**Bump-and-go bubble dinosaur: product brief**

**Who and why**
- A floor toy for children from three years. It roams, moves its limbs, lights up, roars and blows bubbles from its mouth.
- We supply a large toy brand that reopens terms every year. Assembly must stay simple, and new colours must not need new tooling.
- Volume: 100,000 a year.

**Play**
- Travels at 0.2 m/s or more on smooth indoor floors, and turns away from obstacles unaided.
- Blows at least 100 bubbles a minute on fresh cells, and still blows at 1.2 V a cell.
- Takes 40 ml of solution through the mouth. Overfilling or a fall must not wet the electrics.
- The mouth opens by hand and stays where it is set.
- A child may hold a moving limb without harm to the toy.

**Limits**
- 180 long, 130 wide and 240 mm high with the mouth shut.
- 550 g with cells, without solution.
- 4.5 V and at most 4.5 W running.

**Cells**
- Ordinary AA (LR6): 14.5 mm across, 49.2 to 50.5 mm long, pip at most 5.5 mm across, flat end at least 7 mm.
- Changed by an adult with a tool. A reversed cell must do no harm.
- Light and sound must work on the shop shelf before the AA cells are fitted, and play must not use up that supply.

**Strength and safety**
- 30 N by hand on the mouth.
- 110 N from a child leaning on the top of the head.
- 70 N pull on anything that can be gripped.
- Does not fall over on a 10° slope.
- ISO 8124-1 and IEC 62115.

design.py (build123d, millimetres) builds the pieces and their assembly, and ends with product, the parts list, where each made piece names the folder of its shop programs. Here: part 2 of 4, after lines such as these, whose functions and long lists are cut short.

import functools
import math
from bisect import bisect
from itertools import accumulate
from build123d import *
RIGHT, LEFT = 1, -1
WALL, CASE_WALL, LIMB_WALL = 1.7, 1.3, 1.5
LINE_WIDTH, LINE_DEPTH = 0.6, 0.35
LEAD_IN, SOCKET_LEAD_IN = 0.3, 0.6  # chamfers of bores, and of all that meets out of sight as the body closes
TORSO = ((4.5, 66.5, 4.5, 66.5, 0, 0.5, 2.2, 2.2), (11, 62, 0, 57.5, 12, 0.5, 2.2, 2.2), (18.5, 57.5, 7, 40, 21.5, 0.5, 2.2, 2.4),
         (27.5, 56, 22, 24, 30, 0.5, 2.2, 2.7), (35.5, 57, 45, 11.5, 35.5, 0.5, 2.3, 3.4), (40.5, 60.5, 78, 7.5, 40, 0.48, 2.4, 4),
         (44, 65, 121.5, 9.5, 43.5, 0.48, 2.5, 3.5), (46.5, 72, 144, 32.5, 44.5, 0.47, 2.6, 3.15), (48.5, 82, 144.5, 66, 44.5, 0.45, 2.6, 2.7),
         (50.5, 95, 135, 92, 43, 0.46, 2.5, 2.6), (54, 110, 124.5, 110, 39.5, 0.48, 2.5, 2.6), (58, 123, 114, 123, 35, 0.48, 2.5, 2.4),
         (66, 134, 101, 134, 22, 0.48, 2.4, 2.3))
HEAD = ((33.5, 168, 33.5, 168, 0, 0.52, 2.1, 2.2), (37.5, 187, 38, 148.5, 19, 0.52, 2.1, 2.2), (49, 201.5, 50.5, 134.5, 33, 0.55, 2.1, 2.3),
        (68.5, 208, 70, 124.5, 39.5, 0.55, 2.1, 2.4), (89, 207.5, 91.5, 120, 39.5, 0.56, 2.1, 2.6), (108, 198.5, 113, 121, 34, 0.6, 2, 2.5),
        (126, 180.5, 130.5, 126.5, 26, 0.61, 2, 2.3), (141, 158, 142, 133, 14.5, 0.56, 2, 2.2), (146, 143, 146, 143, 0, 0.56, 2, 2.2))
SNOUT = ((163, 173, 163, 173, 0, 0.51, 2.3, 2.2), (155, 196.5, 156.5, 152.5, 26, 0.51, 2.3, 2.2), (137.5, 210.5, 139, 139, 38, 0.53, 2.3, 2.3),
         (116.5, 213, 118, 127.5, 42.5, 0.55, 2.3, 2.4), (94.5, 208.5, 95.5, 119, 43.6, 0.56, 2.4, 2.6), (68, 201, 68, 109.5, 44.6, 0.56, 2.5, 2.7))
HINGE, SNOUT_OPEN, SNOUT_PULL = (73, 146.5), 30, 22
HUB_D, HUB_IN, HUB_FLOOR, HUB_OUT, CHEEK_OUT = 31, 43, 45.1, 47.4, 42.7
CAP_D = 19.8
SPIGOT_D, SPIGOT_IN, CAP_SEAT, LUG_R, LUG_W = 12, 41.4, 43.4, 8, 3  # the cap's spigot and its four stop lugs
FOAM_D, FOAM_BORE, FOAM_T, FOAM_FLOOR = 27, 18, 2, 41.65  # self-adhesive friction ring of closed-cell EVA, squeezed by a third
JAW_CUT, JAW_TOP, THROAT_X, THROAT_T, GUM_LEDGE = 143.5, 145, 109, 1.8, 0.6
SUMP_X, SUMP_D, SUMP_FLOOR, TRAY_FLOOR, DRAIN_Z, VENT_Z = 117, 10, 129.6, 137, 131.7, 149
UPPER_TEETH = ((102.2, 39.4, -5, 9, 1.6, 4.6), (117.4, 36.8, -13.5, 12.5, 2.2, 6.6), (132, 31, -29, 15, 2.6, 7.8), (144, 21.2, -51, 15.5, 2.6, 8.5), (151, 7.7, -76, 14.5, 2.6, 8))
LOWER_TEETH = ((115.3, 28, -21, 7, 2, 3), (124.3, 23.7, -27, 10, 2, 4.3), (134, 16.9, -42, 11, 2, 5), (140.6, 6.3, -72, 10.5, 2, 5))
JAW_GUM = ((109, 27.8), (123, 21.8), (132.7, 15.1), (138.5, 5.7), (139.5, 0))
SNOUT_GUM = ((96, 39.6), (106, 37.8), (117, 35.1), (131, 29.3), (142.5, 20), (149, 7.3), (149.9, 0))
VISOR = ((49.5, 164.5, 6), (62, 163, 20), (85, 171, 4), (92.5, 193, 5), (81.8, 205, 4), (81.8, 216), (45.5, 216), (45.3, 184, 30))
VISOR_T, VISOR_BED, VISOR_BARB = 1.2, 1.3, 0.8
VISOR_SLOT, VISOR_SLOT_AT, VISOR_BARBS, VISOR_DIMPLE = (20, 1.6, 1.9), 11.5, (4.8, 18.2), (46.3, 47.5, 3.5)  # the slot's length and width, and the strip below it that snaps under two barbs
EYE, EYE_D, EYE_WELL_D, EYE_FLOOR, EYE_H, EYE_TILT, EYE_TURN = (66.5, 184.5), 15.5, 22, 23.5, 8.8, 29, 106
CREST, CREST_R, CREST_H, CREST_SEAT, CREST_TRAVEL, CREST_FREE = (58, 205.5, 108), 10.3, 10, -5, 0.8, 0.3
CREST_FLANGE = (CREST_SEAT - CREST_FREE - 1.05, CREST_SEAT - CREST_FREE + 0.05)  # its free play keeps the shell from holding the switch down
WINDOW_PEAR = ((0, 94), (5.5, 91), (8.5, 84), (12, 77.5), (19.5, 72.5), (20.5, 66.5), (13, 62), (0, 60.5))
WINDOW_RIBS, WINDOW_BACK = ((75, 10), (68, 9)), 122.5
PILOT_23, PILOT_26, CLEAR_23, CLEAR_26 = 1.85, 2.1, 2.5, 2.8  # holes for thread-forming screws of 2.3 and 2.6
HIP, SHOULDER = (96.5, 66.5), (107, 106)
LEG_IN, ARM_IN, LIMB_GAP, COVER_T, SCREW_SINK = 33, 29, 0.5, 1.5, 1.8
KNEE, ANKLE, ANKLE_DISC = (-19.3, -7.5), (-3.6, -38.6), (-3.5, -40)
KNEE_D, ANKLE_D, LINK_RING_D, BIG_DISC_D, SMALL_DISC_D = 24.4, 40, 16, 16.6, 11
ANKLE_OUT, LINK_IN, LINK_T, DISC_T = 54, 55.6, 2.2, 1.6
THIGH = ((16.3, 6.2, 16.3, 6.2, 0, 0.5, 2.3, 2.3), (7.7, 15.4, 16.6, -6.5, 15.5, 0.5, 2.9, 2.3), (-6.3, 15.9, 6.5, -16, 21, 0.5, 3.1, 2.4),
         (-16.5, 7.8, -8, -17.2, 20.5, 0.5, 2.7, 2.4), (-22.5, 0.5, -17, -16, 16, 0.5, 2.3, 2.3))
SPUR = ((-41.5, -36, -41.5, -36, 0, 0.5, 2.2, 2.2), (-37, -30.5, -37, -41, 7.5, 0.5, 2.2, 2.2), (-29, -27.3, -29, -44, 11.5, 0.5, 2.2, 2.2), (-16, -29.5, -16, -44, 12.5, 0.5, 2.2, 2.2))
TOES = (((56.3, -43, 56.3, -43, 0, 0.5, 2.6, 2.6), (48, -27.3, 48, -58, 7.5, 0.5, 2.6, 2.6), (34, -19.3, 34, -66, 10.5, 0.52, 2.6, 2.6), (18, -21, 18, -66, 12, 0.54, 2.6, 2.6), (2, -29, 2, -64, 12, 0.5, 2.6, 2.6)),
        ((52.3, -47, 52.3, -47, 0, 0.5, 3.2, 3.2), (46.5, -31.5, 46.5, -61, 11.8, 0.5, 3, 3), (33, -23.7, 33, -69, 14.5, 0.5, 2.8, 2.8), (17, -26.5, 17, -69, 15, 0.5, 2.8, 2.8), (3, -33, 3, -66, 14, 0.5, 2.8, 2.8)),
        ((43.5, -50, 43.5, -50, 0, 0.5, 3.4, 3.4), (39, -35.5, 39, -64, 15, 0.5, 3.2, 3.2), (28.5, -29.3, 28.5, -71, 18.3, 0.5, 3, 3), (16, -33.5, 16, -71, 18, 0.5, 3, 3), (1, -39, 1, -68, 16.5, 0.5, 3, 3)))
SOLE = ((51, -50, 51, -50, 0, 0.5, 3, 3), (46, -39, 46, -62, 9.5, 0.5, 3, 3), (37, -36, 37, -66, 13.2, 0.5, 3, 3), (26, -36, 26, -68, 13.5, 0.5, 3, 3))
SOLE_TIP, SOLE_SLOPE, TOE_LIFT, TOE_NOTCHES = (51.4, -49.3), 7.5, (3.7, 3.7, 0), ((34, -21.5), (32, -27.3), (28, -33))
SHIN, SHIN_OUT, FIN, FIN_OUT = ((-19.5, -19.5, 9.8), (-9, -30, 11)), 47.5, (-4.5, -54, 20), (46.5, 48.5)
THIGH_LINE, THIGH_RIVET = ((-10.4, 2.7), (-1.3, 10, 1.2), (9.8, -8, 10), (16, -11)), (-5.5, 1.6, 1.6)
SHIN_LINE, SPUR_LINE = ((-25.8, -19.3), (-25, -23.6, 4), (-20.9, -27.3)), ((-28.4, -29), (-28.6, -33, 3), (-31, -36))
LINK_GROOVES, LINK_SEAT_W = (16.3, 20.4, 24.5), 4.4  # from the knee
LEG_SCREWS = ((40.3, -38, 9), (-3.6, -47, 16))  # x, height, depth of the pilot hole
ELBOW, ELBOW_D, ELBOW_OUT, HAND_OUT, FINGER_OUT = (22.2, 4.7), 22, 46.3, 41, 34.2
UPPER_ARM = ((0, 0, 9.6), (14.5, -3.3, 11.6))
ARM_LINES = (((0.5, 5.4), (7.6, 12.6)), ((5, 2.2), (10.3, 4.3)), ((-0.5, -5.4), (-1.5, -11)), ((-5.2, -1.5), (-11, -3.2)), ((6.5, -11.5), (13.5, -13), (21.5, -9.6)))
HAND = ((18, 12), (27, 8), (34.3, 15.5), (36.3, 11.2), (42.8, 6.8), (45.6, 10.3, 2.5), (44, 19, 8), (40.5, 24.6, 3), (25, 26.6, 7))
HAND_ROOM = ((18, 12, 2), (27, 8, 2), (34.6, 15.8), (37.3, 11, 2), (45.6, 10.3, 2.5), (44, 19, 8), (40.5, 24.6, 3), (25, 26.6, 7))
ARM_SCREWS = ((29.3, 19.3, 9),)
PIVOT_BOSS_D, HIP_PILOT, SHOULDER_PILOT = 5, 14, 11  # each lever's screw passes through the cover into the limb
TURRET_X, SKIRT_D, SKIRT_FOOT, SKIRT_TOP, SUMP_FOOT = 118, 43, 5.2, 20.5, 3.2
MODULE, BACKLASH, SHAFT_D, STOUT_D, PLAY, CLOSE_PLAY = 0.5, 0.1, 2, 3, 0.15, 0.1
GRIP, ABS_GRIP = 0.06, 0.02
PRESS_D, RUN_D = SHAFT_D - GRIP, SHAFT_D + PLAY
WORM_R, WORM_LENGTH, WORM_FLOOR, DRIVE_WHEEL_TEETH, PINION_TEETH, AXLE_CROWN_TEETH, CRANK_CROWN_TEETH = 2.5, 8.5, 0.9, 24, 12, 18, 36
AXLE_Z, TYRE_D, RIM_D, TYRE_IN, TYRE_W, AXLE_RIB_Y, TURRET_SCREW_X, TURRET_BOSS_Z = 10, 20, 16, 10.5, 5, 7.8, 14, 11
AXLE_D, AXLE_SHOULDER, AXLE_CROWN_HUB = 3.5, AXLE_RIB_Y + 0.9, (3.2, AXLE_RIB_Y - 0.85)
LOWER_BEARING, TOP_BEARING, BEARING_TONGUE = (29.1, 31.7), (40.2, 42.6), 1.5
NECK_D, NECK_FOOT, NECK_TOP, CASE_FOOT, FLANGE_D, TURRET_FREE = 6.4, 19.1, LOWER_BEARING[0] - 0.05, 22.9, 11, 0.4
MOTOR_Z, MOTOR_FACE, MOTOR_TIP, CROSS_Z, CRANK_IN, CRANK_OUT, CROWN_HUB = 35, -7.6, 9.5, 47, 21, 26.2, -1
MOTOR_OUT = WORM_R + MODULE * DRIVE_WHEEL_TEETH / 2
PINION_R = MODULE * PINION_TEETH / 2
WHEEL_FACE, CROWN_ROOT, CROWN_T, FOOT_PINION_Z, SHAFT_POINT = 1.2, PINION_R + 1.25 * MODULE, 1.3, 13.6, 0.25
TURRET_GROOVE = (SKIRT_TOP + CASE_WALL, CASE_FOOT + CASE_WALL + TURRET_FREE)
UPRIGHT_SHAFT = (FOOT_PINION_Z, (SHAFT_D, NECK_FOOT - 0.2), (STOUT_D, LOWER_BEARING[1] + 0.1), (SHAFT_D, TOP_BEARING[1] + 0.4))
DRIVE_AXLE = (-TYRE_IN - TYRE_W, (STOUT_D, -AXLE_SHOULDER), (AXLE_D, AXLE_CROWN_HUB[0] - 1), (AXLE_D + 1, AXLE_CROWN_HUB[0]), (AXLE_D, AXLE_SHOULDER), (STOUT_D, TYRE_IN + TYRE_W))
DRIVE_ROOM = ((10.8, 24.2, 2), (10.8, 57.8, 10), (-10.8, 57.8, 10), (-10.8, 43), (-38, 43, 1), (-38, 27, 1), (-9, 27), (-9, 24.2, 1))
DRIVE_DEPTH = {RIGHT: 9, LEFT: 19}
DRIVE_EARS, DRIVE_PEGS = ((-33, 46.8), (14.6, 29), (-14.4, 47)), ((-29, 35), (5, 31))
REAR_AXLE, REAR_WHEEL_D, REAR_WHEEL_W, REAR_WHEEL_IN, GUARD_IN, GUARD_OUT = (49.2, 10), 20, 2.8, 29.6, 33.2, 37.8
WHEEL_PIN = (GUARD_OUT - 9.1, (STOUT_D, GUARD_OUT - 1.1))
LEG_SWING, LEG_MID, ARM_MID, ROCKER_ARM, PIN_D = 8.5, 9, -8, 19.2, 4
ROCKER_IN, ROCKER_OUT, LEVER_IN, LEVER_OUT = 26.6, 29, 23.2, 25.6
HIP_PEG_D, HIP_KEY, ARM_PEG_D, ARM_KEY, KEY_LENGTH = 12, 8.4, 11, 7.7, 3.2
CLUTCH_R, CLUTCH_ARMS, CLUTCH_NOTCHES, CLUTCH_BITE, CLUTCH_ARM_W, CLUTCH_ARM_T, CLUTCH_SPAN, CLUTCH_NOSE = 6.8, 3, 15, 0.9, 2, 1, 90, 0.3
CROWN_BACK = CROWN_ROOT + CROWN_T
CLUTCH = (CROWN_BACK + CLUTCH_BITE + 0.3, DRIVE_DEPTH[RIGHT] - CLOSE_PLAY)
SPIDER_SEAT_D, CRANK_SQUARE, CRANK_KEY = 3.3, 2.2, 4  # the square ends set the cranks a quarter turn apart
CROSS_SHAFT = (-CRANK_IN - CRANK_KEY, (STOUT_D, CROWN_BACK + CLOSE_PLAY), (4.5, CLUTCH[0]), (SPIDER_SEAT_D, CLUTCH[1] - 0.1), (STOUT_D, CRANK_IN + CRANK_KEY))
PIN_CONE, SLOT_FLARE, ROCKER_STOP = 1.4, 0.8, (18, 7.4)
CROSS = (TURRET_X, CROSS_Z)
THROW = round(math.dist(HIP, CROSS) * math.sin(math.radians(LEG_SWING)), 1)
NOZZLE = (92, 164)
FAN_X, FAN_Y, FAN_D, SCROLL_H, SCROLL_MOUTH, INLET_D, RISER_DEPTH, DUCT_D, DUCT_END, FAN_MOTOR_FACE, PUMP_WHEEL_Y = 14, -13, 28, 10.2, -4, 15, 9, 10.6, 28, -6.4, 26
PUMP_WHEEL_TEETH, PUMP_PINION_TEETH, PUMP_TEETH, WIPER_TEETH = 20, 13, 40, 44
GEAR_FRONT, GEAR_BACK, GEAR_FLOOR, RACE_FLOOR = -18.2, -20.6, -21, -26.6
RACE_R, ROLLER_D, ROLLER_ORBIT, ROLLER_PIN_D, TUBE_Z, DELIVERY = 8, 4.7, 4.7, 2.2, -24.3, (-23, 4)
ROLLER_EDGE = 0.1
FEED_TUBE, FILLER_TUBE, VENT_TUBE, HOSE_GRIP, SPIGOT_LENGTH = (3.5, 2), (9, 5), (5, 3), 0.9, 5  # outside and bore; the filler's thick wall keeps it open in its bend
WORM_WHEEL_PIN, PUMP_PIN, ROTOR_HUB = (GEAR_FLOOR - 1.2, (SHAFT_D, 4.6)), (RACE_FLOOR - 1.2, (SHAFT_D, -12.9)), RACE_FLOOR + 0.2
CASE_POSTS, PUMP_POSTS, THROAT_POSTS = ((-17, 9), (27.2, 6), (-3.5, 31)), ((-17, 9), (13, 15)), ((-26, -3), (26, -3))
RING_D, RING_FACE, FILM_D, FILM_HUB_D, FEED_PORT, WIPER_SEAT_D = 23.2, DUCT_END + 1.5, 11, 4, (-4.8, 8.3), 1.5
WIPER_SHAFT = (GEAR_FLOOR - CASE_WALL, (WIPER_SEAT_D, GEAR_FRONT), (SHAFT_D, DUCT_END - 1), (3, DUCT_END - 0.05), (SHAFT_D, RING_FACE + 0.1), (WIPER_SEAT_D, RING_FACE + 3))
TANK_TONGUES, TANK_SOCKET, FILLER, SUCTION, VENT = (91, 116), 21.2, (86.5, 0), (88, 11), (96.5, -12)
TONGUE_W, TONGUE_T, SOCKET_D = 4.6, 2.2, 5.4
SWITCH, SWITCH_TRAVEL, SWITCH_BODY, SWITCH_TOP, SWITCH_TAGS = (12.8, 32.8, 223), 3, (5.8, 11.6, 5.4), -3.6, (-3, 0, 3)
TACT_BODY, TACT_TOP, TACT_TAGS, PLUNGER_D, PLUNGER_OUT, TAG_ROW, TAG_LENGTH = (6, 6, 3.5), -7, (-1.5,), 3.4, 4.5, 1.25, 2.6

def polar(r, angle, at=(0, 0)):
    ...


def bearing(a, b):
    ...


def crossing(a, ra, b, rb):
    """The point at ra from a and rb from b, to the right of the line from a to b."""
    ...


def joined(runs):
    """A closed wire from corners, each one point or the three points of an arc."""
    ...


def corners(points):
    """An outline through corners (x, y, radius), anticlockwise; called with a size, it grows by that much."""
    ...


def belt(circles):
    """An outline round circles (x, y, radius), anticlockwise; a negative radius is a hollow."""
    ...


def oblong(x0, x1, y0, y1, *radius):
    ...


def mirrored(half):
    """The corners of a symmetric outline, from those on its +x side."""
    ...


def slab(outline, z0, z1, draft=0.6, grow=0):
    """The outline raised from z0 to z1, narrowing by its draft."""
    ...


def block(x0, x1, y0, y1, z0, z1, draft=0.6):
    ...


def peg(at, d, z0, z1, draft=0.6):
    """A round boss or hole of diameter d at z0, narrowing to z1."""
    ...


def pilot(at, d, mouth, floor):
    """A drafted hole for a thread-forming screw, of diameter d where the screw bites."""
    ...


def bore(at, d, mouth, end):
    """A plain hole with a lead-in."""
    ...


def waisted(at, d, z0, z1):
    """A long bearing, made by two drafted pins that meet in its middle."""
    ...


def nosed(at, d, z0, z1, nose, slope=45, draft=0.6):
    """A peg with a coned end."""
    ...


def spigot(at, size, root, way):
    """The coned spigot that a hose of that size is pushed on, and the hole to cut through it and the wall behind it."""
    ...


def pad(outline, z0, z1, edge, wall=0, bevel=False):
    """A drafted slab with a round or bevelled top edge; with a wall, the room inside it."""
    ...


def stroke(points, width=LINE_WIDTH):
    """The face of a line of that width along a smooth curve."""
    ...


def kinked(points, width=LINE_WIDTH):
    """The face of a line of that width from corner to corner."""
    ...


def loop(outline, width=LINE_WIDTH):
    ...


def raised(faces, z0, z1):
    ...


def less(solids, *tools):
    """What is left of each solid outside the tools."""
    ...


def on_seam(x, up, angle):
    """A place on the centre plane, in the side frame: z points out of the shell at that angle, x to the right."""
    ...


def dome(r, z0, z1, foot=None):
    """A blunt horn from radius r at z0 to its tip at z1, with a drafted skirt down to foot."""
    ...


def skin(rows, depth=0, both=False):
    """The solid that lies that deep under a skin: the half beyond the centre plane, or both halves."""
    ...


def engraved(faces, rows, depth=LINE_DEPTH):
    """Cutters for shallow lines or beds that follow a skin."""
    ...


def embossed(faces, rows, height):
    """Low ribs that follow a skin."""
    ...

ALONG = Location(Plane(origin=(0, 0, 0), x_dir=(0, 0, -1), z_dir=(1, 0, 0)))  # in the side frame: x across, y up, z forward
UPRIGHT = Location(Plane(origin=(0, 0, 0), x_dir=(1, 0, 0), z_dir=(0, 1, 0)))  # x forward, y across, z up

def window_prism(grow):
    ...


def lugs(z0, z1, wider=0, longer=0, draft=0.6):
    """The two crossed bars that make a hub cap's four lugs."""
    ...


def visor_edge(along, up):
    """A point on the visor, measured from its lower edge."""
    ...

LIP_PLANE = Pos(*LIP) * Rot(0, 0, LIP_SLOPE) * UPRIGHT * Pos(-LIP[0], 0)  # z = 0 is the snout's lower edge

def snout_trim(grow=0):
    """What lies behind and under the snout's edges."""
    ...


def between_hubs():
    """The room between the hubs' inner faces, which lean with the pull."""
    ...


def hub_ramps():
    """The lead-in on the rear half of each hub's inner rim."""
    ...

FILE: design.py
def make_snout():
    with BuildPart() as snout:
        add(skin(SNOUT, 0, True))
        add([skin(SNOUT, WALL, True), snout_trim()], mode=Mode.SUBTRACT)
        with BuildPart(mode=Mode.PRIVATE) as hub:
            add(pad(belt(((*HINGE, HUB_D / 2 + 0.1),)), HUB_IN - 1, HUB_OUT, 2.2, bevel=True))
        add([hub.part, hub.part.mirror(Plane.XY)])
        add(between_hubs() & peg(HINGE, HUB_D + 0.6, -50, 50, 0), mode=Mode.SUBTRACT)
        add(hub_ramps(), mode=Mode.SUBTRACT)
        # Cap seat, bore, and the notches in which the cap's lugs stop the snout shut and open
        notch = [Pos(*HINGE) * Rot(0, 0, -SNOUT_OPEN * k / 2) * bar for k in range(3) for bar in lugs(40, 50, 0, 0.3, 0)]
        seat = [peg(HINGE, CAP_D + 0.4, HUB_FLOOR, 50, -1), peg(HINGE, SPIGOT_D + 0.3, 40, 50, 0), *notch]
        add([*seat, *(s.mirror(Plane.XY) for s in seat)], mode=Mode.SUBTRACT)
    return snout.part


def badge(r, top, line, dot):
    """A slanted line and a small ring, engraved in a round face."""
    return raised([stroke((polar(r, line[0]), polar(r, line[1])), 0.5), loop(belt((dot,)), 0.5)], top - 0.3, top + 1)


def hub_cap(side):
    top = HUB_OUT + 0.6
    with BuildPart() as cap:
        add(pad(belt(((0, 0, CAP_D / 2),)), HUB_FLOOR + 0.05, top, 1.4))
        add([peg((0, 0), SPIGOT_D + 0.05, HUB_FLOOR + 0.1, SPIGOT_IN), *lugs(HUB_FLOOR + 0.1, SPIGOT_IN)])
        add([peg((0, 0), 4.8, CAP_SEAT, 50, -1), peg((0, 0), CLEAR_23, 40, 50, 0), *badge(CAP_D / 2, top, (197, -22), (6, 1.6, 1.7))], mode=Mode.SUBTRACT)
        if side == LEFT:
            mirror(about=Plane.XY, mode=Mode.REPLACE)
    return cap.part


def make_right_hub_cap():
    return hub_cap(RIGHT)


def make_left_hub_cap():
    return hub_cap(LEFT)


def make_friction_ring():
    with BuildPart() as ring:
        with BuildSketch():
            Circle(FOAM_D / 2)
            Circle(FOAM_BORE / 2, mode=Mode.SUBTRACT)
        extrude(amount=FOAM_T)
    return ring.part


def tooth(width, thickness, length):
    """A rounded fang on z = 0."""
    return Solid.make_loft([Pos(0, 0, length * h) * Wire.make_ellipse(width / 2 * w, thickness / 2 * t) for h, w, t in
                            ((0, 1, 1), (0.3, 0.86, 0.96), (0.6, 0.65, 0.88), (0.84, 0.41, 0.76), (0.95, 0.25, 0.62), (1, 0.1, 0.42))])


def gum_inside(half):
    """The room inside a tooth strip."""
    line = [Vector(x, y, -6) for x, y in (*half, *((x, -y) for x, y in half[-2::-1]))]
    back = [line[-1], line[-1] - Vector(9, 0, 0), line[0] - Vector(9, 0, 0), line[0]]
    return Solid.extrude(Face(Wire([Edge.make_spline(line), *(Edge.make_line(a, b) for a, b in zip(back, back[1:]))])), (0, 0, 12))


def row_of_teeth(teeth, down):
    return [Pos(x, way * y) * Rot(0, 0, way * heading) * Rot(180 * down, 0, 0) * tooth(*size) for x, y, heading, *size in teeth for way in ((1, -1) if y else (1,))]


def make_upper_teeth():
    with BuildPart() as strip:
        add(LIP_PLANE.inverse() * skin(SNOUT, WALL + 0.12, True) & block(SNOUT_GUM[0][0] + 1, 170, -50, 50, 0.3, 2.8, 0))
        add(gum_inside(SNOUT_GUM), mode=Mode.SUBTRACT)
        add([Pos(0, 0, 0.3) * t for t in row_of_teeth(UPPER_TEETH, True)])
    return strip.part


JAW_PLANE = Pos(0, JAW_CUT) * UPRIGHT
THROAT = Location(Plane.YZ) * Pos(0, -JAW_CUT)  # on the jaw's plane: x to the toy's left, y the height over the floor, z forward


def jaw_rim(depth, back, height):
    """The jaw's outline at its cut edge, that deep under the skin, raised to a height."""
    return Solid.extrude((JAW_PLANE.inverse() * skin(HEAD, depth, True)).intersect(Face(oblong(back, 170, -50, 50)())).faces()[0], (0, 0, height))


def make_lower_teeth():
    with BuildPart() as strip:
        add(jaw_rim(WALL + CASE_WALL + 0.15, THROAT_X + THROAT_T + 0.4, JAW_TOP - JAW_CUT + 0.02))
        add(gum_inside(JAW_GUM), mode=Mode.SUBTRACT)
        add([Pos(0, 0, JAW_TOP - JAW_CUT + 0.02) * t for t in row_of_teeth(LOWER_TEETH, False)])
    return strip.part


def mouth_bowl(grow):
    """The hollow of the jaw and its sump, grown by the wall; the floor falls toward the sump."""
    floor, back = TRAY_FLOOR - JAW_CUT - grow, THROAT_X + THROAT_T * (not grow)
    funnel = Solid.revolve(Face(Wire.make_polygon([(r, 0, floor + z) for r, z in ((0, 0), (SUMP_D - 2, 0), (SUMP_D - 1, 0.8), (50, 2), (50, 12), (0, 12))])), 360, Axis.Z).rotate(Axis.Z, 180)
    r = SUMP_D / 2 + grow
    sump = slab(corners(((back - 1, -r), (SUMP_X + r, -r, r - 0.1), (SUMP_X + r, r, r - 0.1), (back - 1, r))), floor + 1.2, SUMP_FLOOR - JAW_CUT - grow)
    bowl = JAW_PLANE.inverse() * skin(HEAD, WALL + 0.1 + (CASE_WALL + GUM_LEDGE) * (not grow), True) & Pos(SUMP_X, 0) * funnel
    return (bowl + sump) & block(back, 170, -50, 50, 0, -20, 0.6 * (not grow))


def mouth_room():
    return [mouth_bowl(0), jaw_rim(WALL + CASE_WALL + 0.1, THROAT_X + THROAT_T, JAW_TOP - JAW_CUT)]


def throat_spigots():
    return [[THROAT * s for s in spigot(at, size, THROAT_X, -1)] for at, size in (((0, DRAIN_Z), FILLER_TUBE), ((VENT[1], VENT_Z), VENT_TUBE))]


def throat_holes():
    """Through the back wall: drain and vent, and the ways of duct, feed tube and screws."""
    ways = (((0, 0), DUCT_D + 2 * CASE_WALL), (FEED_PORT, FEED_TUBE[0] + 0.2), *((at, CLEAR_23) for at in THROAT_POSTS))
    return [*(hole for _, hole in throat_spigots()), *(THROAT * Pos(0, NOZZLE[1]) * s for at, d in ways for s in bore(at, d, THROAT_X, THROAT_X + THROAT_T + 0.2))]


def make_mouth_floor():
    rim, front = jaw_rim(0, THROAT_X, JAW_TOP - JAW_CUT), THROAT_X + THROAT_T
    half = (rim & block(front, 170, -50, 50, 0, 2, 0)).bounding_box().max.Y - 0.1
    face = (JAW_PLANE.inverse() * skin(HEAD, 0, True)).intersect(THROAT * Pos(0, 0, front) * Face(oblong(-50, 50, JAW_CUT, 220)())).faces()[0]
    with BuildPart() as tray:
        add([mouth_bowl(CASE_WALL), rim, Solid.extrude(face, (-THROAT_T, 0, 0)) & block(100, front, -half, half, 0, 60, 0.55)])
        add(mouth_room(), mode=Mode.SUBTRACT)
        add([body for body, _ in throat_spigots()])
        add(throat_holes(), mode=Mode.SUBTRACT)
    return tray.part


# ---------------------------------------------------------------- trim

def visor_slot():
    length, width, strip = VISOR_SLOT
    return slab(corners([visor_edge(VISOR_SLOT_AT + x * length / 2, strip + y * width) for x, y in ((-1, 0), (1, 0), (1, 1), (-1, 1))]), 34, 42, 0)


def make_visor():
    with BuildPart() as half:
        add(slab(corners(VISOR), -1, 50, 0, -0.15) & skin(HEAD))
        add(embossed([loop(belt(((*EYE, r),)), 1) for r in (EYE_D / 2, 10.3)], HEAD, 0.16))
        add([skin(HEAD, VISOR_T, True), on_seam(*CREST) * peg((0, 0), 2 * CREST_R - 1.4, -8, 3, -12), visor_slot()], mode=Mode.SUBTRACT)
        add(less([block(*VISOR_DIMPLE[:2], 190, 210, -1, VISOR_DIMPLE[2], 0)], skin(HEAD, 0.25, True)), mode=Mode.SUBTRACT)
        mirror(about=Plane.XY)
    return half.part


def make_eye():
    slant = Pos(0, 0, EYE_H) * Rot(0, EYE_TILT, 0)
    with BuildPart() as eye:
        add(peg((0, 0), EYE_D, 0, 20) - slant * block(-20, 20, -20, 20, 0, 20, 0))
        add(peg((0, 0), EYE_D - 2.2, -1, 20) - slant * block(-20, 20, -20, 20, -1.1, 20, 0), mode=Mode.SUBTRACT)
    return eye.part


def make_crest():
    flange, shoulder = CREST_FLANGE
    with BuildPart() as crest:
        add([dome(CREST_R - 0.05, -1.4, CREST_H, shoulder), peg((0, 0), 2 * CREST_R + 2.2, flange, shoulder, 0)])
        add([dome(CREST_R - 1.35, -1.4, CREST_H - 1.3, flange - 1), *less(horn_marks(5.5), dome(CREST_R - 0.25, -1.4, CREST_H - 0.2, CREST_SEAT))], mode=Mode.SUBTRACT)
        # The stem is pressed on the switch's plunger
        add(peg((0, 0), PLUNGER_D + 2, TACT_TOP + CREST_TRAVEL + 0.5, CREST_H - 1.2, -0.6))
        add([*bore((0, 0), PLUNGER_D - GRIP, TACT_TOP + CREST_TRAVEL + 0.5, TACT_TOP + PLUNGER_OUT), peg((0, 0), PLUNGER_D - 0.8, TACT_TOP, CREST_H - 1.4)], mode=Mode.SUBTRACT)
    return crest.part


def horn_marks(z):
    """On each cheek of a horn, a small ring and a line that runs from it down to the base."""
    mark, = raised((loop(belt(((0, 0, 1.2),)), 0.45) + kinked(((1, -0.8), (2.3, 1.2, 0.6), (z + 0.5, 1.2)), 0.45)).faces(), 2, 12)
    cheek = Pos(0, 0, z) * Rot(0, 90, 0) * mark
    return [cheek, cheek.mirror(Plane.YZ)]


def make_belly_window():
    marks = [loop(belt(((-half, up, 1.3), (half, up, 1.3))), 0.9) for up, half in WINDOW_RIBS]
    pear = Edge.make_spline([Vector(*p) for p in mirrored(WINDOW_PEAR)], periodic=True)
    rims = [Wire([Edge.make_spline([pear @ (k / 36) + (pear % (k / 36)).cross(Vector(0, 0, w)) for k in range(36)], periodic=True)]) for w in (-0.45, 0.45)]
    with BuildPart() as window:
        add([window_prism(-0.1) & skin(TORSO, 0, True), window_prism(1.8) & block(WINDOW_BACK, 160, 0, 200, -22, 22, 0) & skin(TORSO, WALL + 0.06, True)])
        add([(ALONG * rib) & skin(TORSO, -0.4, True) for rib in raised([*marks, Face(rims[0], [rims[1]])], 125, 150)])
        add([skin(TORSO, WALL + 1.3, True), window_prism(-1.4) & skin(TORSO, 1.4, True)], mode=Mode.SUBTRACT)
    return window.part


def make_switch_knob():
    with BuildPart() as knob:
        with BuildSketch(Plane.XY.offset(SWITCH_TOP + 0.1)):
            RectangleRounded(7.6, 13, 1)
        extrude(amount=1)
        with BuildSketch(Plane.XY.offset(SWITCH_TOP + 1.1)):
            RectangleRounded(6, 6.2, 0.8)
        extrude(amount=5.5, taper=0.6)
        fillet(knob.faces().sort_by(Axis.Z)[-1].edges(), 0.5)
        with BuildSketch(Plane.XY.offset(SWITCH_TOP + 0.1)):
            Rectangle(3.1, 3.1)
        extrude(amount=4.4, taper=0.6, mode=Mode.SUBTRACT)
    return knob.part

# ---------------------------------------------------------------- limbs

@functools.cache
def leg_body(wall):
    """Thigh, knee, shin, ankle, spur and toes as one solid; with a wall, the room inside."""
    with BuildPart() as leg:
        add([Pos(0, 0, LEG_IN) * skin(THIGH, wall), pad(belt(((*KNEE, KNEE_D / 2 + 0.4),)), LEG_IN, LINK_IN, 0, wall)])
        add([pad(belt(SHIN), LEG_IN, SHIN_OUT, 3, wall), pad(belt(((*ANKLE, ANKLE_D / 2),)), LEG_IN, ANKLE_OUT - 0.8 * bool(wall), 2.8, wall, bevel=True)])
        add(Pos(0, 0, LEG_IN) * skin(SPUR, wall))
        for rows, lift in zip((*TOES, SOLE), (*TOE_LIFT, 0)):
            add(Pos(0, 0, LEG_IN) * skin(rows, wall) & Pos(*SOLE_TIP) * Rot(0, 0, SOLE_SLOPE) * block(-70, 20, lift + wall, 50, LEG_IN - 1, 60, 1))
    return leg.part


@functools.cache
def arm_body(wall):
    with BuildPart() as arm:
        add([pad(belt(UPPER_ARM), ARM_IN, 41, 3.5, wall), pad(belt(((0, 1.2, 10.6), (4.5, 3, 9.2))), ARM_IN, 43.5, 7, wall)])
        add([pad(belt(((*ELBOW, ELBOW_D / 2 + 0.3),)), ARM_IN, ELBOW_OUT, 2.4, wall, bevel=True)])
        add(pad(corners(HAND_ROOM), ARM_IN, HAND_OUT, 0, wall) if wall else [pad(corners(HAND), ARM_IN, FINGER_OUT, 0.7, bevel=True), pad(lambda grow: corners(HAND)(grow - 0.5), ARM_IN, HAND_OUT, 1.2, bevel=True)])
    return arm.part


def fin_outline():
    return belt(((*FIN[:2], FIN[2] / 2),))


def limb_bosses(base, screws, pivot_depth):
    """The bosses that a limb's cover is screwed to, and their pilot holes."""
    top = base + COVER_T
    return ([peg((0, 0), PIVOT_BOSS_D, top, 60, -0.6), *(peg(s, 4.6, base + SCREW_SINK + 1.2, 60, -0.6) for s in screws)],
            [pilot((0, 0), PILOT_23, top - 0.2, top + pivot_depth), *(pilot(s, PILOT_23, base + SCREW_SINK + 1, top + s[2]) for s in screws)])


def leg(side):
    face = ANKLE_OUT - 0.9
    with BuildPart() as leg:
        add(leg_body(0))
        add([pad(fin_outline(), *FIN_OUT, 0.8), peg(ANKLE, ANKLE_D + 0.05, LEG_IN, FIN_OUT[0], -0.6) & slab(fin_outline(), LEG_IN, FIN_OUT[0], 0, -0.05)])
        # Ankle's sunk face with its bars, and the seat of the green link
        sunk = Face(belt(((*ANKLE, 14.5),))()).cut(*(Face(oblong(-30, 30, ANKLE[1] + y - 0.9, ANKLE[1] + y + 0.9)()) for y in (-2.2, 2.2)))
        add(raised(sunk.faces(), face, 60), mode=Mode.SUBTRACT)
        add([slab(belt([(*at, LINK_SEAT_W / 2) for at in (KNEE, ANKLE_DISC)]), 46.3, LINK_IN), peg(ANKLE_DISC, LINK_RING_D - 0.6, face - 0.3, LINK_IN)])
        add([peg(KNEE, BIG_DISC_D, LINK_IN, LINK_IN + 0.7, 0), peg(ANKLE_DISC, SMALL_DISC_D, LINK_IN, LINK_IN + 0.7, 0)])
        # Panel lines of thigh, spur and shin, the grooves of the link's seat, and a notch on each toe
        add([Pos(0, 0, LEG_IN) * cutter for cutter in engraved([kinked(THIGH_LINE), loop(belt((THIGH_RIVET,)))], THIGH) + engraved([kinked(SPUR_LINE, 0.8)], SPUR)], mode=Mode.SUBTRACT)
        seat = Pos(*KNEE) * Rot(0, 0, bearing(KNEE, ANKLE_DISC))
        add([*raised([kinked(SHIN_LINE)], SHIN_OUT - LINE_DEPTH, SHIN_OUT + 1), *(seat * peg((x, way * LINK_SEAT_W / 2), 0.8, LINK_IN + 0.1, ANKLE_OUT + 0.1) for x in LINK_GROOVES for way in (1, -1))], mode=Mode.SUBTRACT)
        notches = raised([stroke((polar(1.6, 75, at), polar(-1.6, 75, at)), 0.8) for at in TOE_NOTCHES], 2, 30)
        add([Pos(0, 0, LEG_IN) * cutter for cutter in less(notches, *(skin(rows, LINE_DEPTH) for rows in TOES))], mode=Mode.SUBTRACT)
        bosses, pilots = limb_bosses(LEG_IN, LEG_SCREWS, HIP_PILOT)
        add(leg_body(LIMB_WALL).cut(*bosses), mode=Mode.SUBTRACT)
        add([*pilots, peg(KNEE, BIG_DISC_D - 3, 50, LINK_IN - 0.8, 2), peg(ANKLE_DISC, SMALL_DISC_D - 3, 50, LINK_IN - 0.8, 2)], mode=Mode.SUBTRACT)
        if side == LEFT:
            mirror(about=Plane.XY, mode=Mode.REPLACE)
    return leg.part


def arm(side):
    rod = Pos(0, 0, 40.6) * Rot(0, 0, -33) * Rot(0, 90, 0)
    with BuildPart() as arm:
        add(arm_body(0))
        # Ball, ribbed piston rod and panel lines of the upper arm, and the disc's seat
        add([Pos(0, 0, 41.8) * dome(5, 0, 3.6), rod * Solid.make_cylinder(2.5, 15.5), rod * dome(2.5, 15.5, 18), *(rod * Pos(0, 0, z) * Solid.make_cylinder(3.1, 2.6) for z in (7.5, 11.5))])
        add([*less(raised([stroke(line) for line in ARM_LINES], ARM_IN + 2, 50), arm_body(LINE_DEPTH)), peg(ELBOW, SMALL_DISC_D + 0.15, ELBOW_OUT - 0.6, 52, 0)], mode=Mode.SUBTRACT)
        bosses, pilots = limb_bosses(ARM_IN, ARM_SCREWS, SHOULDER_PILOT)
        add(arm_body(LIMB_WALL + 0.2).cut(*bosses), mode=Mode.SUBTRACT)
        add(pilots, mode=Mode.SUBTRACT)
        if side == LEFT:
            mirror(about=Plane.XY, mode=Mode.REPLACE)
    return arm.part


def limb_cover(side, room, base, screws, peg_d, key, shoulder, key_turn):
    """The inner cover of a limb, with the peg that carries it and the square that drives it."""
    with BuildPart() as cover:
        add(Solid.extrude(room.solid().intersect(Face(Pos(0, 0, base + COVER_T) * oblong(-90, 90, -90, 90)())).faces().sort_by(SortBy.AREA)[-1], (0, 0, -COVER_T)))
        add([peg((0, 0), peg_d, base, shoulder, 0.6), Rot(0, 0, key_turn) * slab(oblong(-key / 2, key / 2, -key / 2, key / 2, 0.6), shoulder, shoulder - KEY_LENGTH)])
        # The screws' heads sink into the cover, clear of the body
        add([peg(s, 7, base + COVER_T, base + SCREW_SINK + 1.2, 1) for s in screws])
        add(peg((0, 0), peg_d - 3, base + COVER_T, shoulder + 1.4) - peg((0, 0), PIVOT_BOSS_D, base + COVER_T, shoulder, -0.6), mode=Mode.SUBTRACT)
        add([peg((0, 0), CLEAR_23, shoulder - KEY_LENGTH, base + 2, -0.6), *(hole for s in screws for hole in (peg(s, 4.8, base, base + SCREW_SINK, 0), peg(s, CLEAR_23, base, base + 5, 0)))], mode=Mode.SUBTRACT)
        if side == LEFT:
            mirror(about=Plane.XY, mode=Mode.REPLACE)
    return cover.part


ARM_KEY_TURN = bearing(SHOULDER, HIP) - ARM_MID


def leg_cover(side):
    return limb_cover(side, leg_body(LIMB_WALL + 0.15), LEG_IN, LEG_SCREWS, HIP_PEG_D, HIP_KEY, ROCKER_OUT, -LEG_MID)


def arm_cover(side):
    return limb_cover(side, arm_body(LIMB_WALL + 0.35), ARM_IN, ARM_SCREWS, ARM_PEG_D, ARM_KEY, LEVER_OUT, ARM_KEY_TURN)


def make_right_leg():
    return leg(RIGHT)


def make_left_leg():
    return leg(LEFT)


def make_right_leg_cover():
    return leg_cover(RIGHT)


def make_left_leg_cover():
    return leg_cover(LEFT)


def make_right_arm():
    return arm(RIGHT)


def make_left_arm():
    return arm(LEFT)


def make_right_arm_cover():
    return arm_cover(RIGHT)


def make_left_arm_cover():
    return arm_cover(LEFT)


LINK_LENGTH = math.dist(KNEE, ANKLE_DISC)


def make_leg_link():
    with BuildPart() as link:
        add([pad(belt(((0, 0, KNEE_D / 2),)), 0, LINK_T, 1.2, bevel=True), pad(belt(((LINK_LENGTH, 0, LINK_RING_D / 2),)), 0, LINK_T, 1, bevel=True),
             pad(oblong(BIG_DISC_D / 2 - 1, LINK_LENGTH - 4, -2.7, 2.7), 0, LINK_T - 0.3, 1.3)])
        with Locations((0, 0, 0)):
            Cylinder(BIG_DISC_D / 2 + 0.08, 10, mode=Mode.SUBTRACT)
        with Locations((LINK_LENGTH, 0, 0)):
            Cylinder(SMALL_DISC_D / 2 + 0.08, 10, mode=Mode.SUBTRACT)
        with Locations(*((x, 0, LINK_T) for x in LINK_GROOVES)):
            Box(0.5, 8, 1.3, mode=Mode.SUBTRACT)
    return link.part


def make_knee_disc():
    with BuildPart() as disc:
        add(pad(belt(((0, 0, BIG_DISC_D / 2),)), 0, DISC_T, 0.5))
        with BuildSketch(Plane.XY.offset(DISC_T)):
            with PolarLocations(6.6, 16):
                Rectangle(4.6, 0.5)
            Circle(4.5)
            Circle(4, mode=Mode.SUBTRACT)
        extrude(amount=-0.3, mode=Mode.SUBTRACT)
    return disc.part


def make_small_disc():
    with BuildPart() as disc:
        add(pad(belt(((0, 0, SMALL_DISC_D / 2),)), 0, DISC_T, 0.5))
        add(badge(SMALL_DISC_D / 2 + 0.2, DISC_T, (205, -25), (0, 2.6, 1.3)), mode=Mode.SUBTRACT)
    return disc.part


def square_socket(key, mouth, floor, grow, *radius):
    """A square hole with a lead-in."""
    square = oblong(-key / 2, key / 2, -key / 2, key / 2, *radius)
    return [slab(square, mouth, floor, 0.6 * (grow > 0), grow), slab(square, mouth, mouth + math.copysign(LEAD_IN + 0.1, floor - mouth), 45, grow + LEAD_IN)]


def keyed_hub(key, face, d):
    """The hub of a lever, and the square socket and screw hole to cut in it."""
    floor = face - KEY_LENGTH - 0.05
    return peg((0, 0), d, face, floor - 1.4), [*square_socket(key, face, floor, PLAY / 2, 0.5), peg((0, 0), CLEAR_23, face, floor - 2, 0)]


def rocker(side):
    reach, down, up = math.dist(HIP, CROSS), bearing(HIP, CROSS), bearing(HIP, SHOULDER)
    hub, socket = keyed_hub(HIP_KEY, ROCKER_OUT, HIP_PEG_D + 2.6)
    slot = belt([(*polar(reach + way * (THROW + 0.3), down), PIN_D / 2 + 0.1) for way in (-1, 1)])
    with BuildPart() as rocker:
        add([hub, slab(belt(((0, 0, 6.2), (*polar(reach + THROW + 0.3, down), 5))), ROCKER_OUT, ROCKER_IN), slab(belt(((0, 0, 6), (*polar(ROCKER_ARM, up), 3))), ROCKER_OUT, ROCKER_IN)])
        add(nosed(polar(ROCKER_ARM, up), PIN_D, ROCKER_IN, LEVER_IN - 0.7, 0.6, draft=0))
        add([*socket, slab(slot, 20, 30, 0), slab(slot, ROCKER_IN, ROCKER_IN + SLOT_FLARE + 0.1, 45, SLOT_FLARE)], mode=Mode.SUBTRACT)
        if side == LEFT:
            mirror(about=Plane.XY, mode=Mode.REPLACE)
    return rocker.part


def make_right_rocker():
    return rocker(RIGHT)


def make_left_rocker():
    return rocker(LEFT)


def make_arm_lever():
    reach = math.dist(HIP, SHOULDER) - ROCKER_ARM
    hub, socket = keyed_hub(ARM_KEY, LEVER_OUT, ARM_PEG_D + 2.6)
    with BuildPart() as lever:
        add([hub, slab(belt(((0, 0, 5), (reach + 1, 0, 4.3))), LEVER_OUT, LEVER_IN)])
        add([*socket, slab(belt(((reach - 0.4, 0, PIN_D / 2 + 0.1), (reach + 1, 0, PIN_D / 2 + 0.1))), 20, 30, 0)], mode=Mode.SUBTRACT)
    return lever.part


def make_crank():
    web = CRANK_OUT - 2
    with BuildPart() as crank:
        add([peg((0, 0), 6, web, CRANK_IN), slab(belt(((0, 0, 3.6), (THROW, 0, 2.8))), web, CRANK_OUT), nosed((THROW, 0), PIN_D, CRANK_OUT, ROCKER_OUT + PIN_CONE, PIN_CONE, 40, 0)])
        add(square_socket(CRANK_SQUARE, CRANK_IN, CRANK_IN + CRANK_KEY + 0.2, -GRIP / 2), mode=Mode.SUBTRACT)
    return crank.part


# ---------------------------------------------------------------- gears and shafts

def gear(teeth, z0, z1, backlash=BACKLASH):
    """Involute teeth of 20 degrees; the first tooth points along x."""
    pitch = MODULE * teeth / 2
    base, root, tip = pitch * math.cos(math.radians(20)), pitch - 1.25 * MODULE, pitch + MODULE
    involute = lambda r: math.degrees(math.tan(math.acos(base / r)) - math.acos(base / r))
    half = lambda r: math.degrees((math.pi * MODULE / 2 - backlash) / 2 / pitch) + involute(pitch) - involute(max(r, base))
    low, edges = max(root, base), []
    for k in range(teeth):
        up, down = ([polar(r, 360 * k / teeth + way * half(r)) for r in (low, (low + tip) / 2, tip)] for way in (-1, 1))
        floor = [polar(root, 360 * k / teeth + half(low)), polar(root, 360 * (k + 1) / teeth - half(low))]
        edges += [Edge.make_three_point_arc(*up), Edge.make_line(up[2], down[2]), Edge.make_three_point_arc(*down[::-1]), Edge.make_line(*floor)]
        if low > root:
            edges += [Edge.make_line(down[0], floor[0]), Edge.make_line(floor[1], polar(low, 360 * (k + 1) / teeth - half(low)))]
    return Solid.extrude(Pos(0, 0, z0) * Face(Wire(edges)), (0, 0, z1 - z0))


def crown(teeth, d, mouth, end):
    """A crown gear for the pinion on the upright shaft; z = 0 is that shaft's axis, and the teeth face it."""
    pitch, root = MODULE * teeth / 2, CROWN_ROOT
    section = lambda x, tip, top, foot: Wire.make_polygon([(x, -foot, root + 0.05), (x, -top, tip), (x, top, tip), (x, foot, root + 0.05)])
    cog = Solid.make_loft([section(pitch - 0.3, PINION_R - 0.45, 0.22, 0.53), section(pitch + 0.95, PINION_R - 0.3, 0.22, 0.65 * (pitch + 0.95) / pitch)], ruled=True)
    with BuildPart() as wheel:
        add([peg((0, 0), 2 * pitch + 2, root, root + CROWN_T, 0), *(peg((0, 0), d + 2.6, root + 1, z) for z in (mouth, end))])
        with PolarLocations(0, teeth):
            add(cog)
        add(bore((0, 0), d, mouth, end), mode=Mode.SUBTRACT)
    return wheel.part


def make_axle_crown():
    return crown(AXLE_CROWN_TEETH, AXLE_D - GRIP, *AXLE_CROWN_HUB)


def clutch_vee(tip, top, length):
    """A nose or a notch of the clutch: a ridge along x with flanks of 45 degrees."""
    half = CLUTCH_NOSE / 2
    section = Face(Wire.make_polygon([(CLUTCH_R - length / 2, y, z) for y, z in ((-half, tip), (half, tip), (half + top - tip, top), (tip - top - half, top))]))
    return Solid.extrude(section, (length, 0, 0))


def make_crank_crown():
    """It runs free on the cross shaft, and drives it by the notches in its back."""
    top = CLUTCH[0] - 0.1
    with BuildPart() as wheel:
        add(crown(CRANK_CROWN_TEETH, STOUT_D + PLAY, CROWN_BACK, CROWN_HUB))
        with BuildSketch(Plane.XY.offset(CROWN_BACK)):
            Circle(CLUTCH_R + CLUTCH_ARM_W / 2 + 0.2)
            Circle(CLUTCH_R - CLUTCH_ARM_W / 2, mode=Mode.SUBTRACT)
        extrude(amount=top - CROWN_BACK)
        with PolarLocations(0, CLUTCH_NOTCHES):
            add(clutch_vee(top - CLUTCH_BITE - 0.05, top + 0.1, 3), mode=Mode.SUBTRACT)
    return wheel.part


def make_clutch_spider():
    half, foot = CLUTCH_ARM_W / 2, CLUTCH[0]
    arm = joined([[polar(CLUTCH_R + half, a) for a in (-CLUTCH_SPAN, -40, 12)], [polar(CLUTCH_R - half, a) for a in (12, -40, -CLUTCH_SPAN)]])
    with BuildPart() as spider:
        add(peg((0, 0), SPIDER_SEAT_D + 3.2, *CLUTCH))
        with PolarLocations(0, CLUTCH_ARMS):
            add([*raised([Face(arm)], foot, foot + CLUTCH_ARM_T), Rot(0, 0, -CLUTCH_SPAN) * block(2.5, CLUTCH_R + half + 0.1, -1.1, 1.1, foot, foot + 2, 0),
                 clutch_vee(foot - 0.1 - CLUTCH_BITE, foot, CLUTCH_ARM_W - 0.3)])
        add(bore((0, 0), SPIDER_SEAT_D - GRIP, *CLUTCH), mode=Mode.SUBTRACT)
    return spider.part


def make_worm():
    """One start, right-handed: its cross-section is turned along the axis. The floor of its bore stops on the motor's shaft."""
    lead = math.pi * MODULE
    tip, root, crest, flank = WORM_R + MODULE, WORM_R - 1.25 * MODULE, 36, 94
    rise = lambda way: Edge.make_spline([Vector(*polar(tip + (root - tip) * k / 6, way * (crest + flank * k / 6))) for k in range(7)])
    section = Face(Wire([Edge.make_three_point_arc(*(polar(tip, a) for a in (-crest, 0, crest))), rise(1), rise(-1),
                         Edge.make_three_point_arc(*(polar(root, a) for a in (crest + flank, 180, -crest - flank)))]))
    with BuildPart() as worm:
        add(Solid.extrude_linear_with_rotation(section, (0, 0, 0), (0, 0, WORM_LENGTH), 360 * WORM_LENGTH / lead))
        with BuildSketch(Plane.XZ):
            Polygon((0, 0), (root - 0.1, 0), (tip + 0.1, 1.2), (tip + 0.1, WORM_LENGTH - 1.2), (root - 0.1, WORM_LENGTH), (0, WORM_LENGTH), align=None)
        revolve(axis=Axis.Z, mode=Mode.INTERSECT)
        add(bore((0, 0), PRESS_D, WORM_LENGTH, WORM_FLOOR), mode=Mode.SUBTRACT)
    return worm.part


def make_drive_worm_wheel():
    foot, top = UPRIGHT_SHAFT[2][1] - MOTOR_Z, TOP_BEARING[0] - PLAY - MOTOR_Z
    with BuildPart() as wheel:
        add([Rot(0, 0, 180 / DRIVE_WHEEL_TEETH) * gear(DRIVE_WHEEL_TEETH, -WHEEL_FACE, WHEEL_FACE, 2 * BACKLASH), gear(PINION_TEETH, WHEEL_FACE, top), peg((0, 0), 5.4, -WHEEL_FACE, foot)])
        add(bore((0, 0), PRESS_D, foot, top), mode=Mode.SUBTRACT)
    return wheel.part


def make_foot_pinion():
    top = UPRIGHT_SHAFT[1][1] - FOOT_PINION_Z
    with BuildPart() as pinion:
        add([gear(PINION_TEETH, 0, 3.6), peg((0, 0), 4.6, 3.6, top)])
        add(bore((0, 0), PRESS_D, top, 0), mode=Mode.SUBTRACT)
    return pinion.part


def make_pump_worm_wheel():
    with BuildPart() as wheel:
        add([gear(PUMP_WHEEL_TEETH, -WHEEL_FACE, WHEEL_FACE, 2 * BACKLASH), peg((0, 0), 5.4, WHEEL_FACE, 2), peg((0, 0), 8.5, -WHEEL_FACE, GEAR_FRONT + 0.3), gear(PUMP_PINION_TEETH, GEAR_FLOOR + 0.2, GEAR_FRONT + 0.3)])
        add(waisted((0, 0), RUN_D, GEAR_FLOOR + 0.2, 2), mode=Mode.SUBTRACT)
    return wheel.part


def make_pump_rotor():
    with BuildPart() as rotor:
        add([gear(PUMP_TEETH, GEAR_BACK, GEAR_FRONT), peg((0, 0), 4.2, GEAR_BACK, ROTOR_HUB), *(nosed((x, 0), ROLLER_PIN_D, GEAR_BACK, ROTOR_HUB, LEAD_IN, draft=0) for x in (-ROLLER_ORBIT, ROLLER_ORBIT))])
        add(waisted((0, 0), RUN_D, ROTOR_HUB, GEAR_FRONT), mode=Mode.SUBTRACT)
    return rotor.part


def make_pump_roller():
    length = GEAR_BACK - RACE_FLOOR - 0.4
    with BuildPart() as roller:
        add([nosed((0, 0), ROLLER_D, length / 2, z, ROLLER_EDGE, draft=0.5) for z in (0, length)])
        Hole(ROLLER_PIN_D / 2 + 0.1)
    return roller.part


def make_wiper_gear():
    with BuildPart() as wheel:
        add([gear(WIPER_TEETH, GEAR_BACK, GEAR_FRONT), peg((0, 0), 4.2, GEAR_BACK, WIPER_SHAFT[0])])
        add([*bore((0, 0), WIPER_SEAT_D - GRIP, GEAR_FRONT, WIPER_SHAFT[0]), *(peg(polar(6.3, 72 * k), 4.6, GEAR_BACK, GEAR_FRONT, 0) for k in range(5))], mode=Mode.SUBTRACT)
    return wheel.part


def shaft_profile(start, *steps):
    """Half of a stepped shaft with pointed ends, as radius and height."""
    ends = [start, *(z for _, z in steps)]
    (r0, z0), *middle, (r1, z1) = [(d / 2, z) for (d, _), *both in zip(steps, ends, ends[1:]) for z in both]
    return [(0, z0), (r0 - SHAFT_POINT, z0), (r0, z0 + SHAFT_POINT), *middle, (r1, z1 - SHAFT_POINT), (r1 - SHAFT_POINT, z1), (0, z1)]


def shaft(steps):
    with BuildPart() as shaft:
        with BuildSketch(Plane.XZ):
            Polygon(*shaft_profile(*steps), align=None)
        revolve(axis=Axis.Z)
    return shaft.part


def make_upright_shaft():
    return shaft(UPRIGHT_SHAFT)


def make_drive_axle():
    return shaft(DRIVE_AXLE)


def make_cross_shaft():
    with BuildPart() as cross:
        add(shaft(CROSS_SHAFT))
        with BuildSketch(Plane.XY.offset(CRANK_IN), Plane.XY.offset(-CRANK_IN - CRANK_KEY)):
            Circle(STOUT_D)
            Rectangle(CRANK_SQUARE, CRANK_SQUARE, mode=Mode.SUBTRACT)
        extrude(amount=CRANK_KEY, mode=Mode.SUBTRACT)
    return cross.part


def make_wheel_pin():
    return shaft(WHEEL_PIN)


def make_worm_wheel_pin():
    return shaft(WORM_WHEEL_PIN)


def make_pump_pin():
    return shaft(PUMP_PIN)


def make_wiper_shaft():
    return shaft(WIPER_SHAFT)


# ---------------------------------------------------------------- floor drive

def motor_section(grow=0):
    """The can of a 130 motor, its flats across y."""
    r, flat = 10 + grow, 7.5 + grow
    x = math.sqrt(r * r - flat * flat)
    return joined([[(x, -flat), (r, 0), (x, flat)], [(-x, flat), (-r, 0), (-x, -flat)]])


def drive_case_notches(side):
    """Openings in the rim: for the turret's neck, the upright shaft and the top bearing's tongue, and in the left half the way for the motor's leads."""
    return [UPRIGHT * peg((0, 0), NECK_D + 2 * TURRET_FREE, 22, 26, 0), UPRIGHT * peg((0, 0), STOUT_D + CLOSE_PLAY, 28, 33, 0),
            block(10, 13, TOP_BEARING[0] - 0.05, TOP_BEARING[1] + 0.05, -1, BEARING_TONGUE + 0.03, 0)] + [block(-41, -37, 39.5, 42.5, -1, 12)] * (side == LEFT)


def drive_case(side):
    deep, room = DRIVE_DEPTH[side], corners(DRIVE_ROOM)
    back, motor = MOTOR_FACE - 25, Pos(0, MOTOR_Z, -side * MOTOR_OUT) * ALONG
    with BuildPart() as case:
        add(slab(room, 0, deep + CASE_WALL, grow=CASE_WALL))
        add([peg(at, 5.6, 0, 2 if side == RIGHT else 7.5, 1) for at in DRIVE_EARS])
        add([peg((0, CROSS_Z), STOUT_D + 3, deep + 0.5, CRANK_IN - 0.2), *(nosed(at, SOCKET_D - 0.25, deep + 0.5, deep + CASE_WALL + 4.6, SOCKET_LEAD_IN, 35) for at in DRIVE_PEGS)])
        add(slab(room, 0, deep), mode=Mode.SUBTRACT)
        # Motor's cradle and end stops, and the upright shaft's lower bearing
        rib = 1 + 0.02 * deep
        ribs = [block(x, x + rib, 26.6, 43.4, deep + 0.5, 0) for x in (back + 4, MOTOR_FACE - 5.5)] + [block(-3.6, 11.2, *LOWER_BEARING, 0, deep + 0.5, -0.5)]
        if side == LEFT:
            ribs += [block(MOTOR_FACE + PLAY, MOTOR_FACE + 1.4, 30, 43.4, deep + 0.5, MOTOR_OUT + 3.3), block(back - 1.4, back - PLAY, 26.6, 43.4, deep + 0.5, MOTOR_OUT + 5.3)]
            add(peg((0, CROSS_Z), STOUT_D + 3.2, deep + 0.5, 0.05 - CROWN_HUB))  # sets the depth of the crown gear in its pinion
            add(block(-BEARING_TONGUE - 0.53, BEARING_TONGUE + 0.53, TOP_BEARING[0] - 0.05, TOP_BEARING[1] + 0.05, deep - 1, deep + 2, 0), mode=Mode.SUBTRACT)
        cradle = [motor * slab(motor_section, back, MOTOR_FACE, 0, 0.08)] + [block(back, MOTOR_FACE, MOTOR_Z - 7.58, MOTOR_Z + 7.58, MOTOR_OUT, -1, -0.6)] * (side == LEFT)
        add(less(ribs, *cradle))
        add([*drive_case_notches(side), peg((0, CROSS_Z), STOUT_D + PLAY, CRANK_IN, 0, -0.6), *(pilot(at, CLEAR_23 if side == RIGHT else PILOT_23, 0, 9) for at in DRIVE_EARS),
             *(peg(at, 2.6, deep + 6, deep + CASE_WALL) for at in DRIVE_PEGS)], mode=Mode.SUBTRACT)
        if side == LEFT:
            mirror(about=Plane.XY, mode=Mode.REPLACE)
    return case.part


def make_right_drive_case():
    return drive_case(RIGHT)


def make_left_drive_case():
    return drive_case(LEFT)


def make_top_bearing():
    """A bracket with a tongue in the case's front wall and another in its left wall."""
    front, left, half = DRIVE_ROOM[0][0] - 0.03, DRIVE_DEPTH[LEFT] - 0.03, BEARING_TONGUE
    with BuildPart() as bearing:
        with BuildSketch(Plane.XY.offset(TOP_BEARING[0])):
            add(Face(corners(((-3, -2.2, 2), (front, -2.2), (front, -half), (front + 0.9, -half), (front + CASE_WALL, 0.4 - half), (front + CASE_WALL, half - 0.4), (front + 0.9, half), (front, half), (front, 3),
                              (3, 10), (3, left), (half + 0.5, left), (half + 0.5, left + 0.9), (half, left + 1.6), (-half, left + 1.6), (-half - 0.5, left + 0.9), (-half - 0.5, left), (-3, left)))()))
        extrude(amount=TOP_BEARING[1] - TOP_BEARING[0])
        add(bore((0, 0), SHAFT_D + CLOSE_PLAY, *TOP_BEARING), mode=Mode.SUBTRACT)
    return bearing.part


def axle_bearings(z):
    """Two ribs from z to the axle, each with half of a bearing."""
    return less([block(-4, 4, y - 0.75, y + 0.75, z, AXLE_Z) for y in (-AXLE_RIB_Y, AXLE_RIB_Y)], Pos(0, 0, AXLE_Z) * Rot(90, 0, 0) * peg((0, 0), AXLE_D + PLAY, -12, 12, 0))


def make_turret():
    (top, high), r, neck = TURRET_GROOVE, SKIRT_D / 2, NECK_D / 2
    with BuildPart() as turret:
        with BuildSketch(Plane.XZ):
            Polygon((0, NECK_FOOT), (neck - 0.2, NECK_FOOT), (neck - 0.1, SKIRT_TOP), (r - 2.5, SKIRT_TOP), (r - 2.45, SKIRT_TOP - 1.2), (r - 1.5 - LEAD_IN, SKIRT_TOP - 1.2), (r - 1.45, SKIRT_TOP - 0.8), (r - 1.4, SKIRT_TOP),
                    (r, SKIRT_TOP), (r, top), (neck, top), (neck, high), (FLANGE_D / 2, high), (FLANGE_D / 2, high + CASE_WALL), (neck, high + CASE_WALL), (neck - 0.1, NECK_TOP), (0, NECK_TOP), align=None)
        revolve(axis=Axis.Z)
        add([*axle_bearings(SKIRT_TOP), *(peg((x, 0), 4.8, SKIRT_TOP, TURRET_BOSS_Z) for x in (-TURRET_SCREW_X, TURRET_SCREW_X))])
        add([*bore((0, 0), STOUT_D + PLAY, NECK_FOOT, NECK_TOP), *(pilot((x, 0), PILOT_23, TURRET_BOSS_Z, SKIRT_TOP) for x in (-TURRET_SCREW_X, TURRET_SCREW_X))], mode=Mode.SUBTRACT)
    return turret.part

def make_skirt():
    floor, screws = SKIRT_FOOT + 1, [(x, 0) for x in (-TURRET_SCREW_X, TURRET_SCREW_X)]
    with BuildPart() as skirt:
        add(peg((0, 0), SKIRT_D, SKIRT_TOP, SKIRT_FOOT))
        fillet(skirt.faces().sort_by(Axis.Z)[0].edges(), 0.8)
        add(peg((0, 0), SKIRT_D - 2 * CASE_WALL, SKIRT_TOP, floor), mode=Mode.SUBTRACT)
        add([*axle_bearings(floor), *(peg(at, 7.4, floor, TURRET_BOSS_Z) for at in screws), block(-5.8, 5.8, -6.6, -0.9, SKIRT_FOOT, SUMP_FOOT, 2)])
        add(block(-4.7, 4.7, -5.5, -2, floor + 0.1, SUMP_FOOT + 1, 2), mode=Mode.SUBTRACT)  # room for the crown gear
        add([*(block(-10, 10, way * (TYRE_IN - 1.5), way * (TYRE_IN + TYRE_W + 0.6), 0, floor + 0.1, 0) for way in (1, -1)),
             *(hole for at in screws for hole in (peg(at, 5, SKIRT_FOOT, TURRET_BOSS_Z - 1.5), peg(at, CLEAR_23, 0, 12, 0)))], mode=Mode.SUBTRACT)
    return skirt.part


def make_drive_wheel():
    hub, seat = AXLE_SHOULDER - TYRE_IN, (STOUT_D - GRIP) / 2
    with BuildPart() as wheel:
        with BuildSketch(Plane.XZ):
            Polygon((seat, hub + 0.15), (seat + 0.15, hub), (2.7, hub), (2.8, -1), (RIM_D / 2 + 0.8, -1), (RIM_D / 2 + 0.8, 0), (RIM_D / 2 + 0.03, 0), (RIM_D / 2 - 0.03, TYRE_W), (RIM_D / 2 - 1.1, TYRE_W),
                    (RIM_D / 2 - 1.2, 0.4), (2.9, 0.4), (2.8, TYRE_W), (seat, TYRE_W), align=None)
        revolve(axis=Axis.Z)
    return wheel.part


def make_tyre():
    with BuildPart() as tyre:
        with BuildSketch():
            Circle(TYRE_D / 2)
            Circle(RIM_D / 2 - 0.2, mode=Mode.SUBTRACT)
        extrude(amount=TYRE_W)
        fillet(tyre.edges().filter_by(GeomType.CIRCLE).sort_by(SortBy.RADIUS)[-2:], 1.6)
    return tyre.part


def make_rear_wheel():
    with BuildPart() as wheel:
        Cylinder(REAR_WHEEL_D / 2, REAR_WHEEL_W, align=(Align.CENTER, Align.CENTER, Align.MIN))
        fillet(wheel.edges().filter_by(GeomType.CIRCLE), 1.2)
        add([peg((0, 0), 6, 0, -0.8, 5), peg((0, 0), 6, REAR_WHEEL_W, REAR_WHEEL_W + 0.5, 5)])
        Hole(STOUT_D / 2 + 0.1)
    return wheel.part


# ---------------------------------------------------------------- bubble unit

PUMP_WHEEL = (FAN_X - WORM_R - MODULE * PUMP_WHEEL_TEETH / 2, PUMP_WHEEL_Y)
PUMP = crossing(PUMP_WHEEL, MODULE * (PUMP_PINION_TEETH + PUMP_TEETH) / 2, (0, 0), MODULE * (PUMP_TEETH + WIPER_TEETH) / 2)
FAN_MOTOR_BACK, TUBE_ORBIT = FAN_MOTOR_FACE + 25, RACE_R - FEED_TUBE[0] / 2 - 0.1
FRONT, REAR = 1, -1
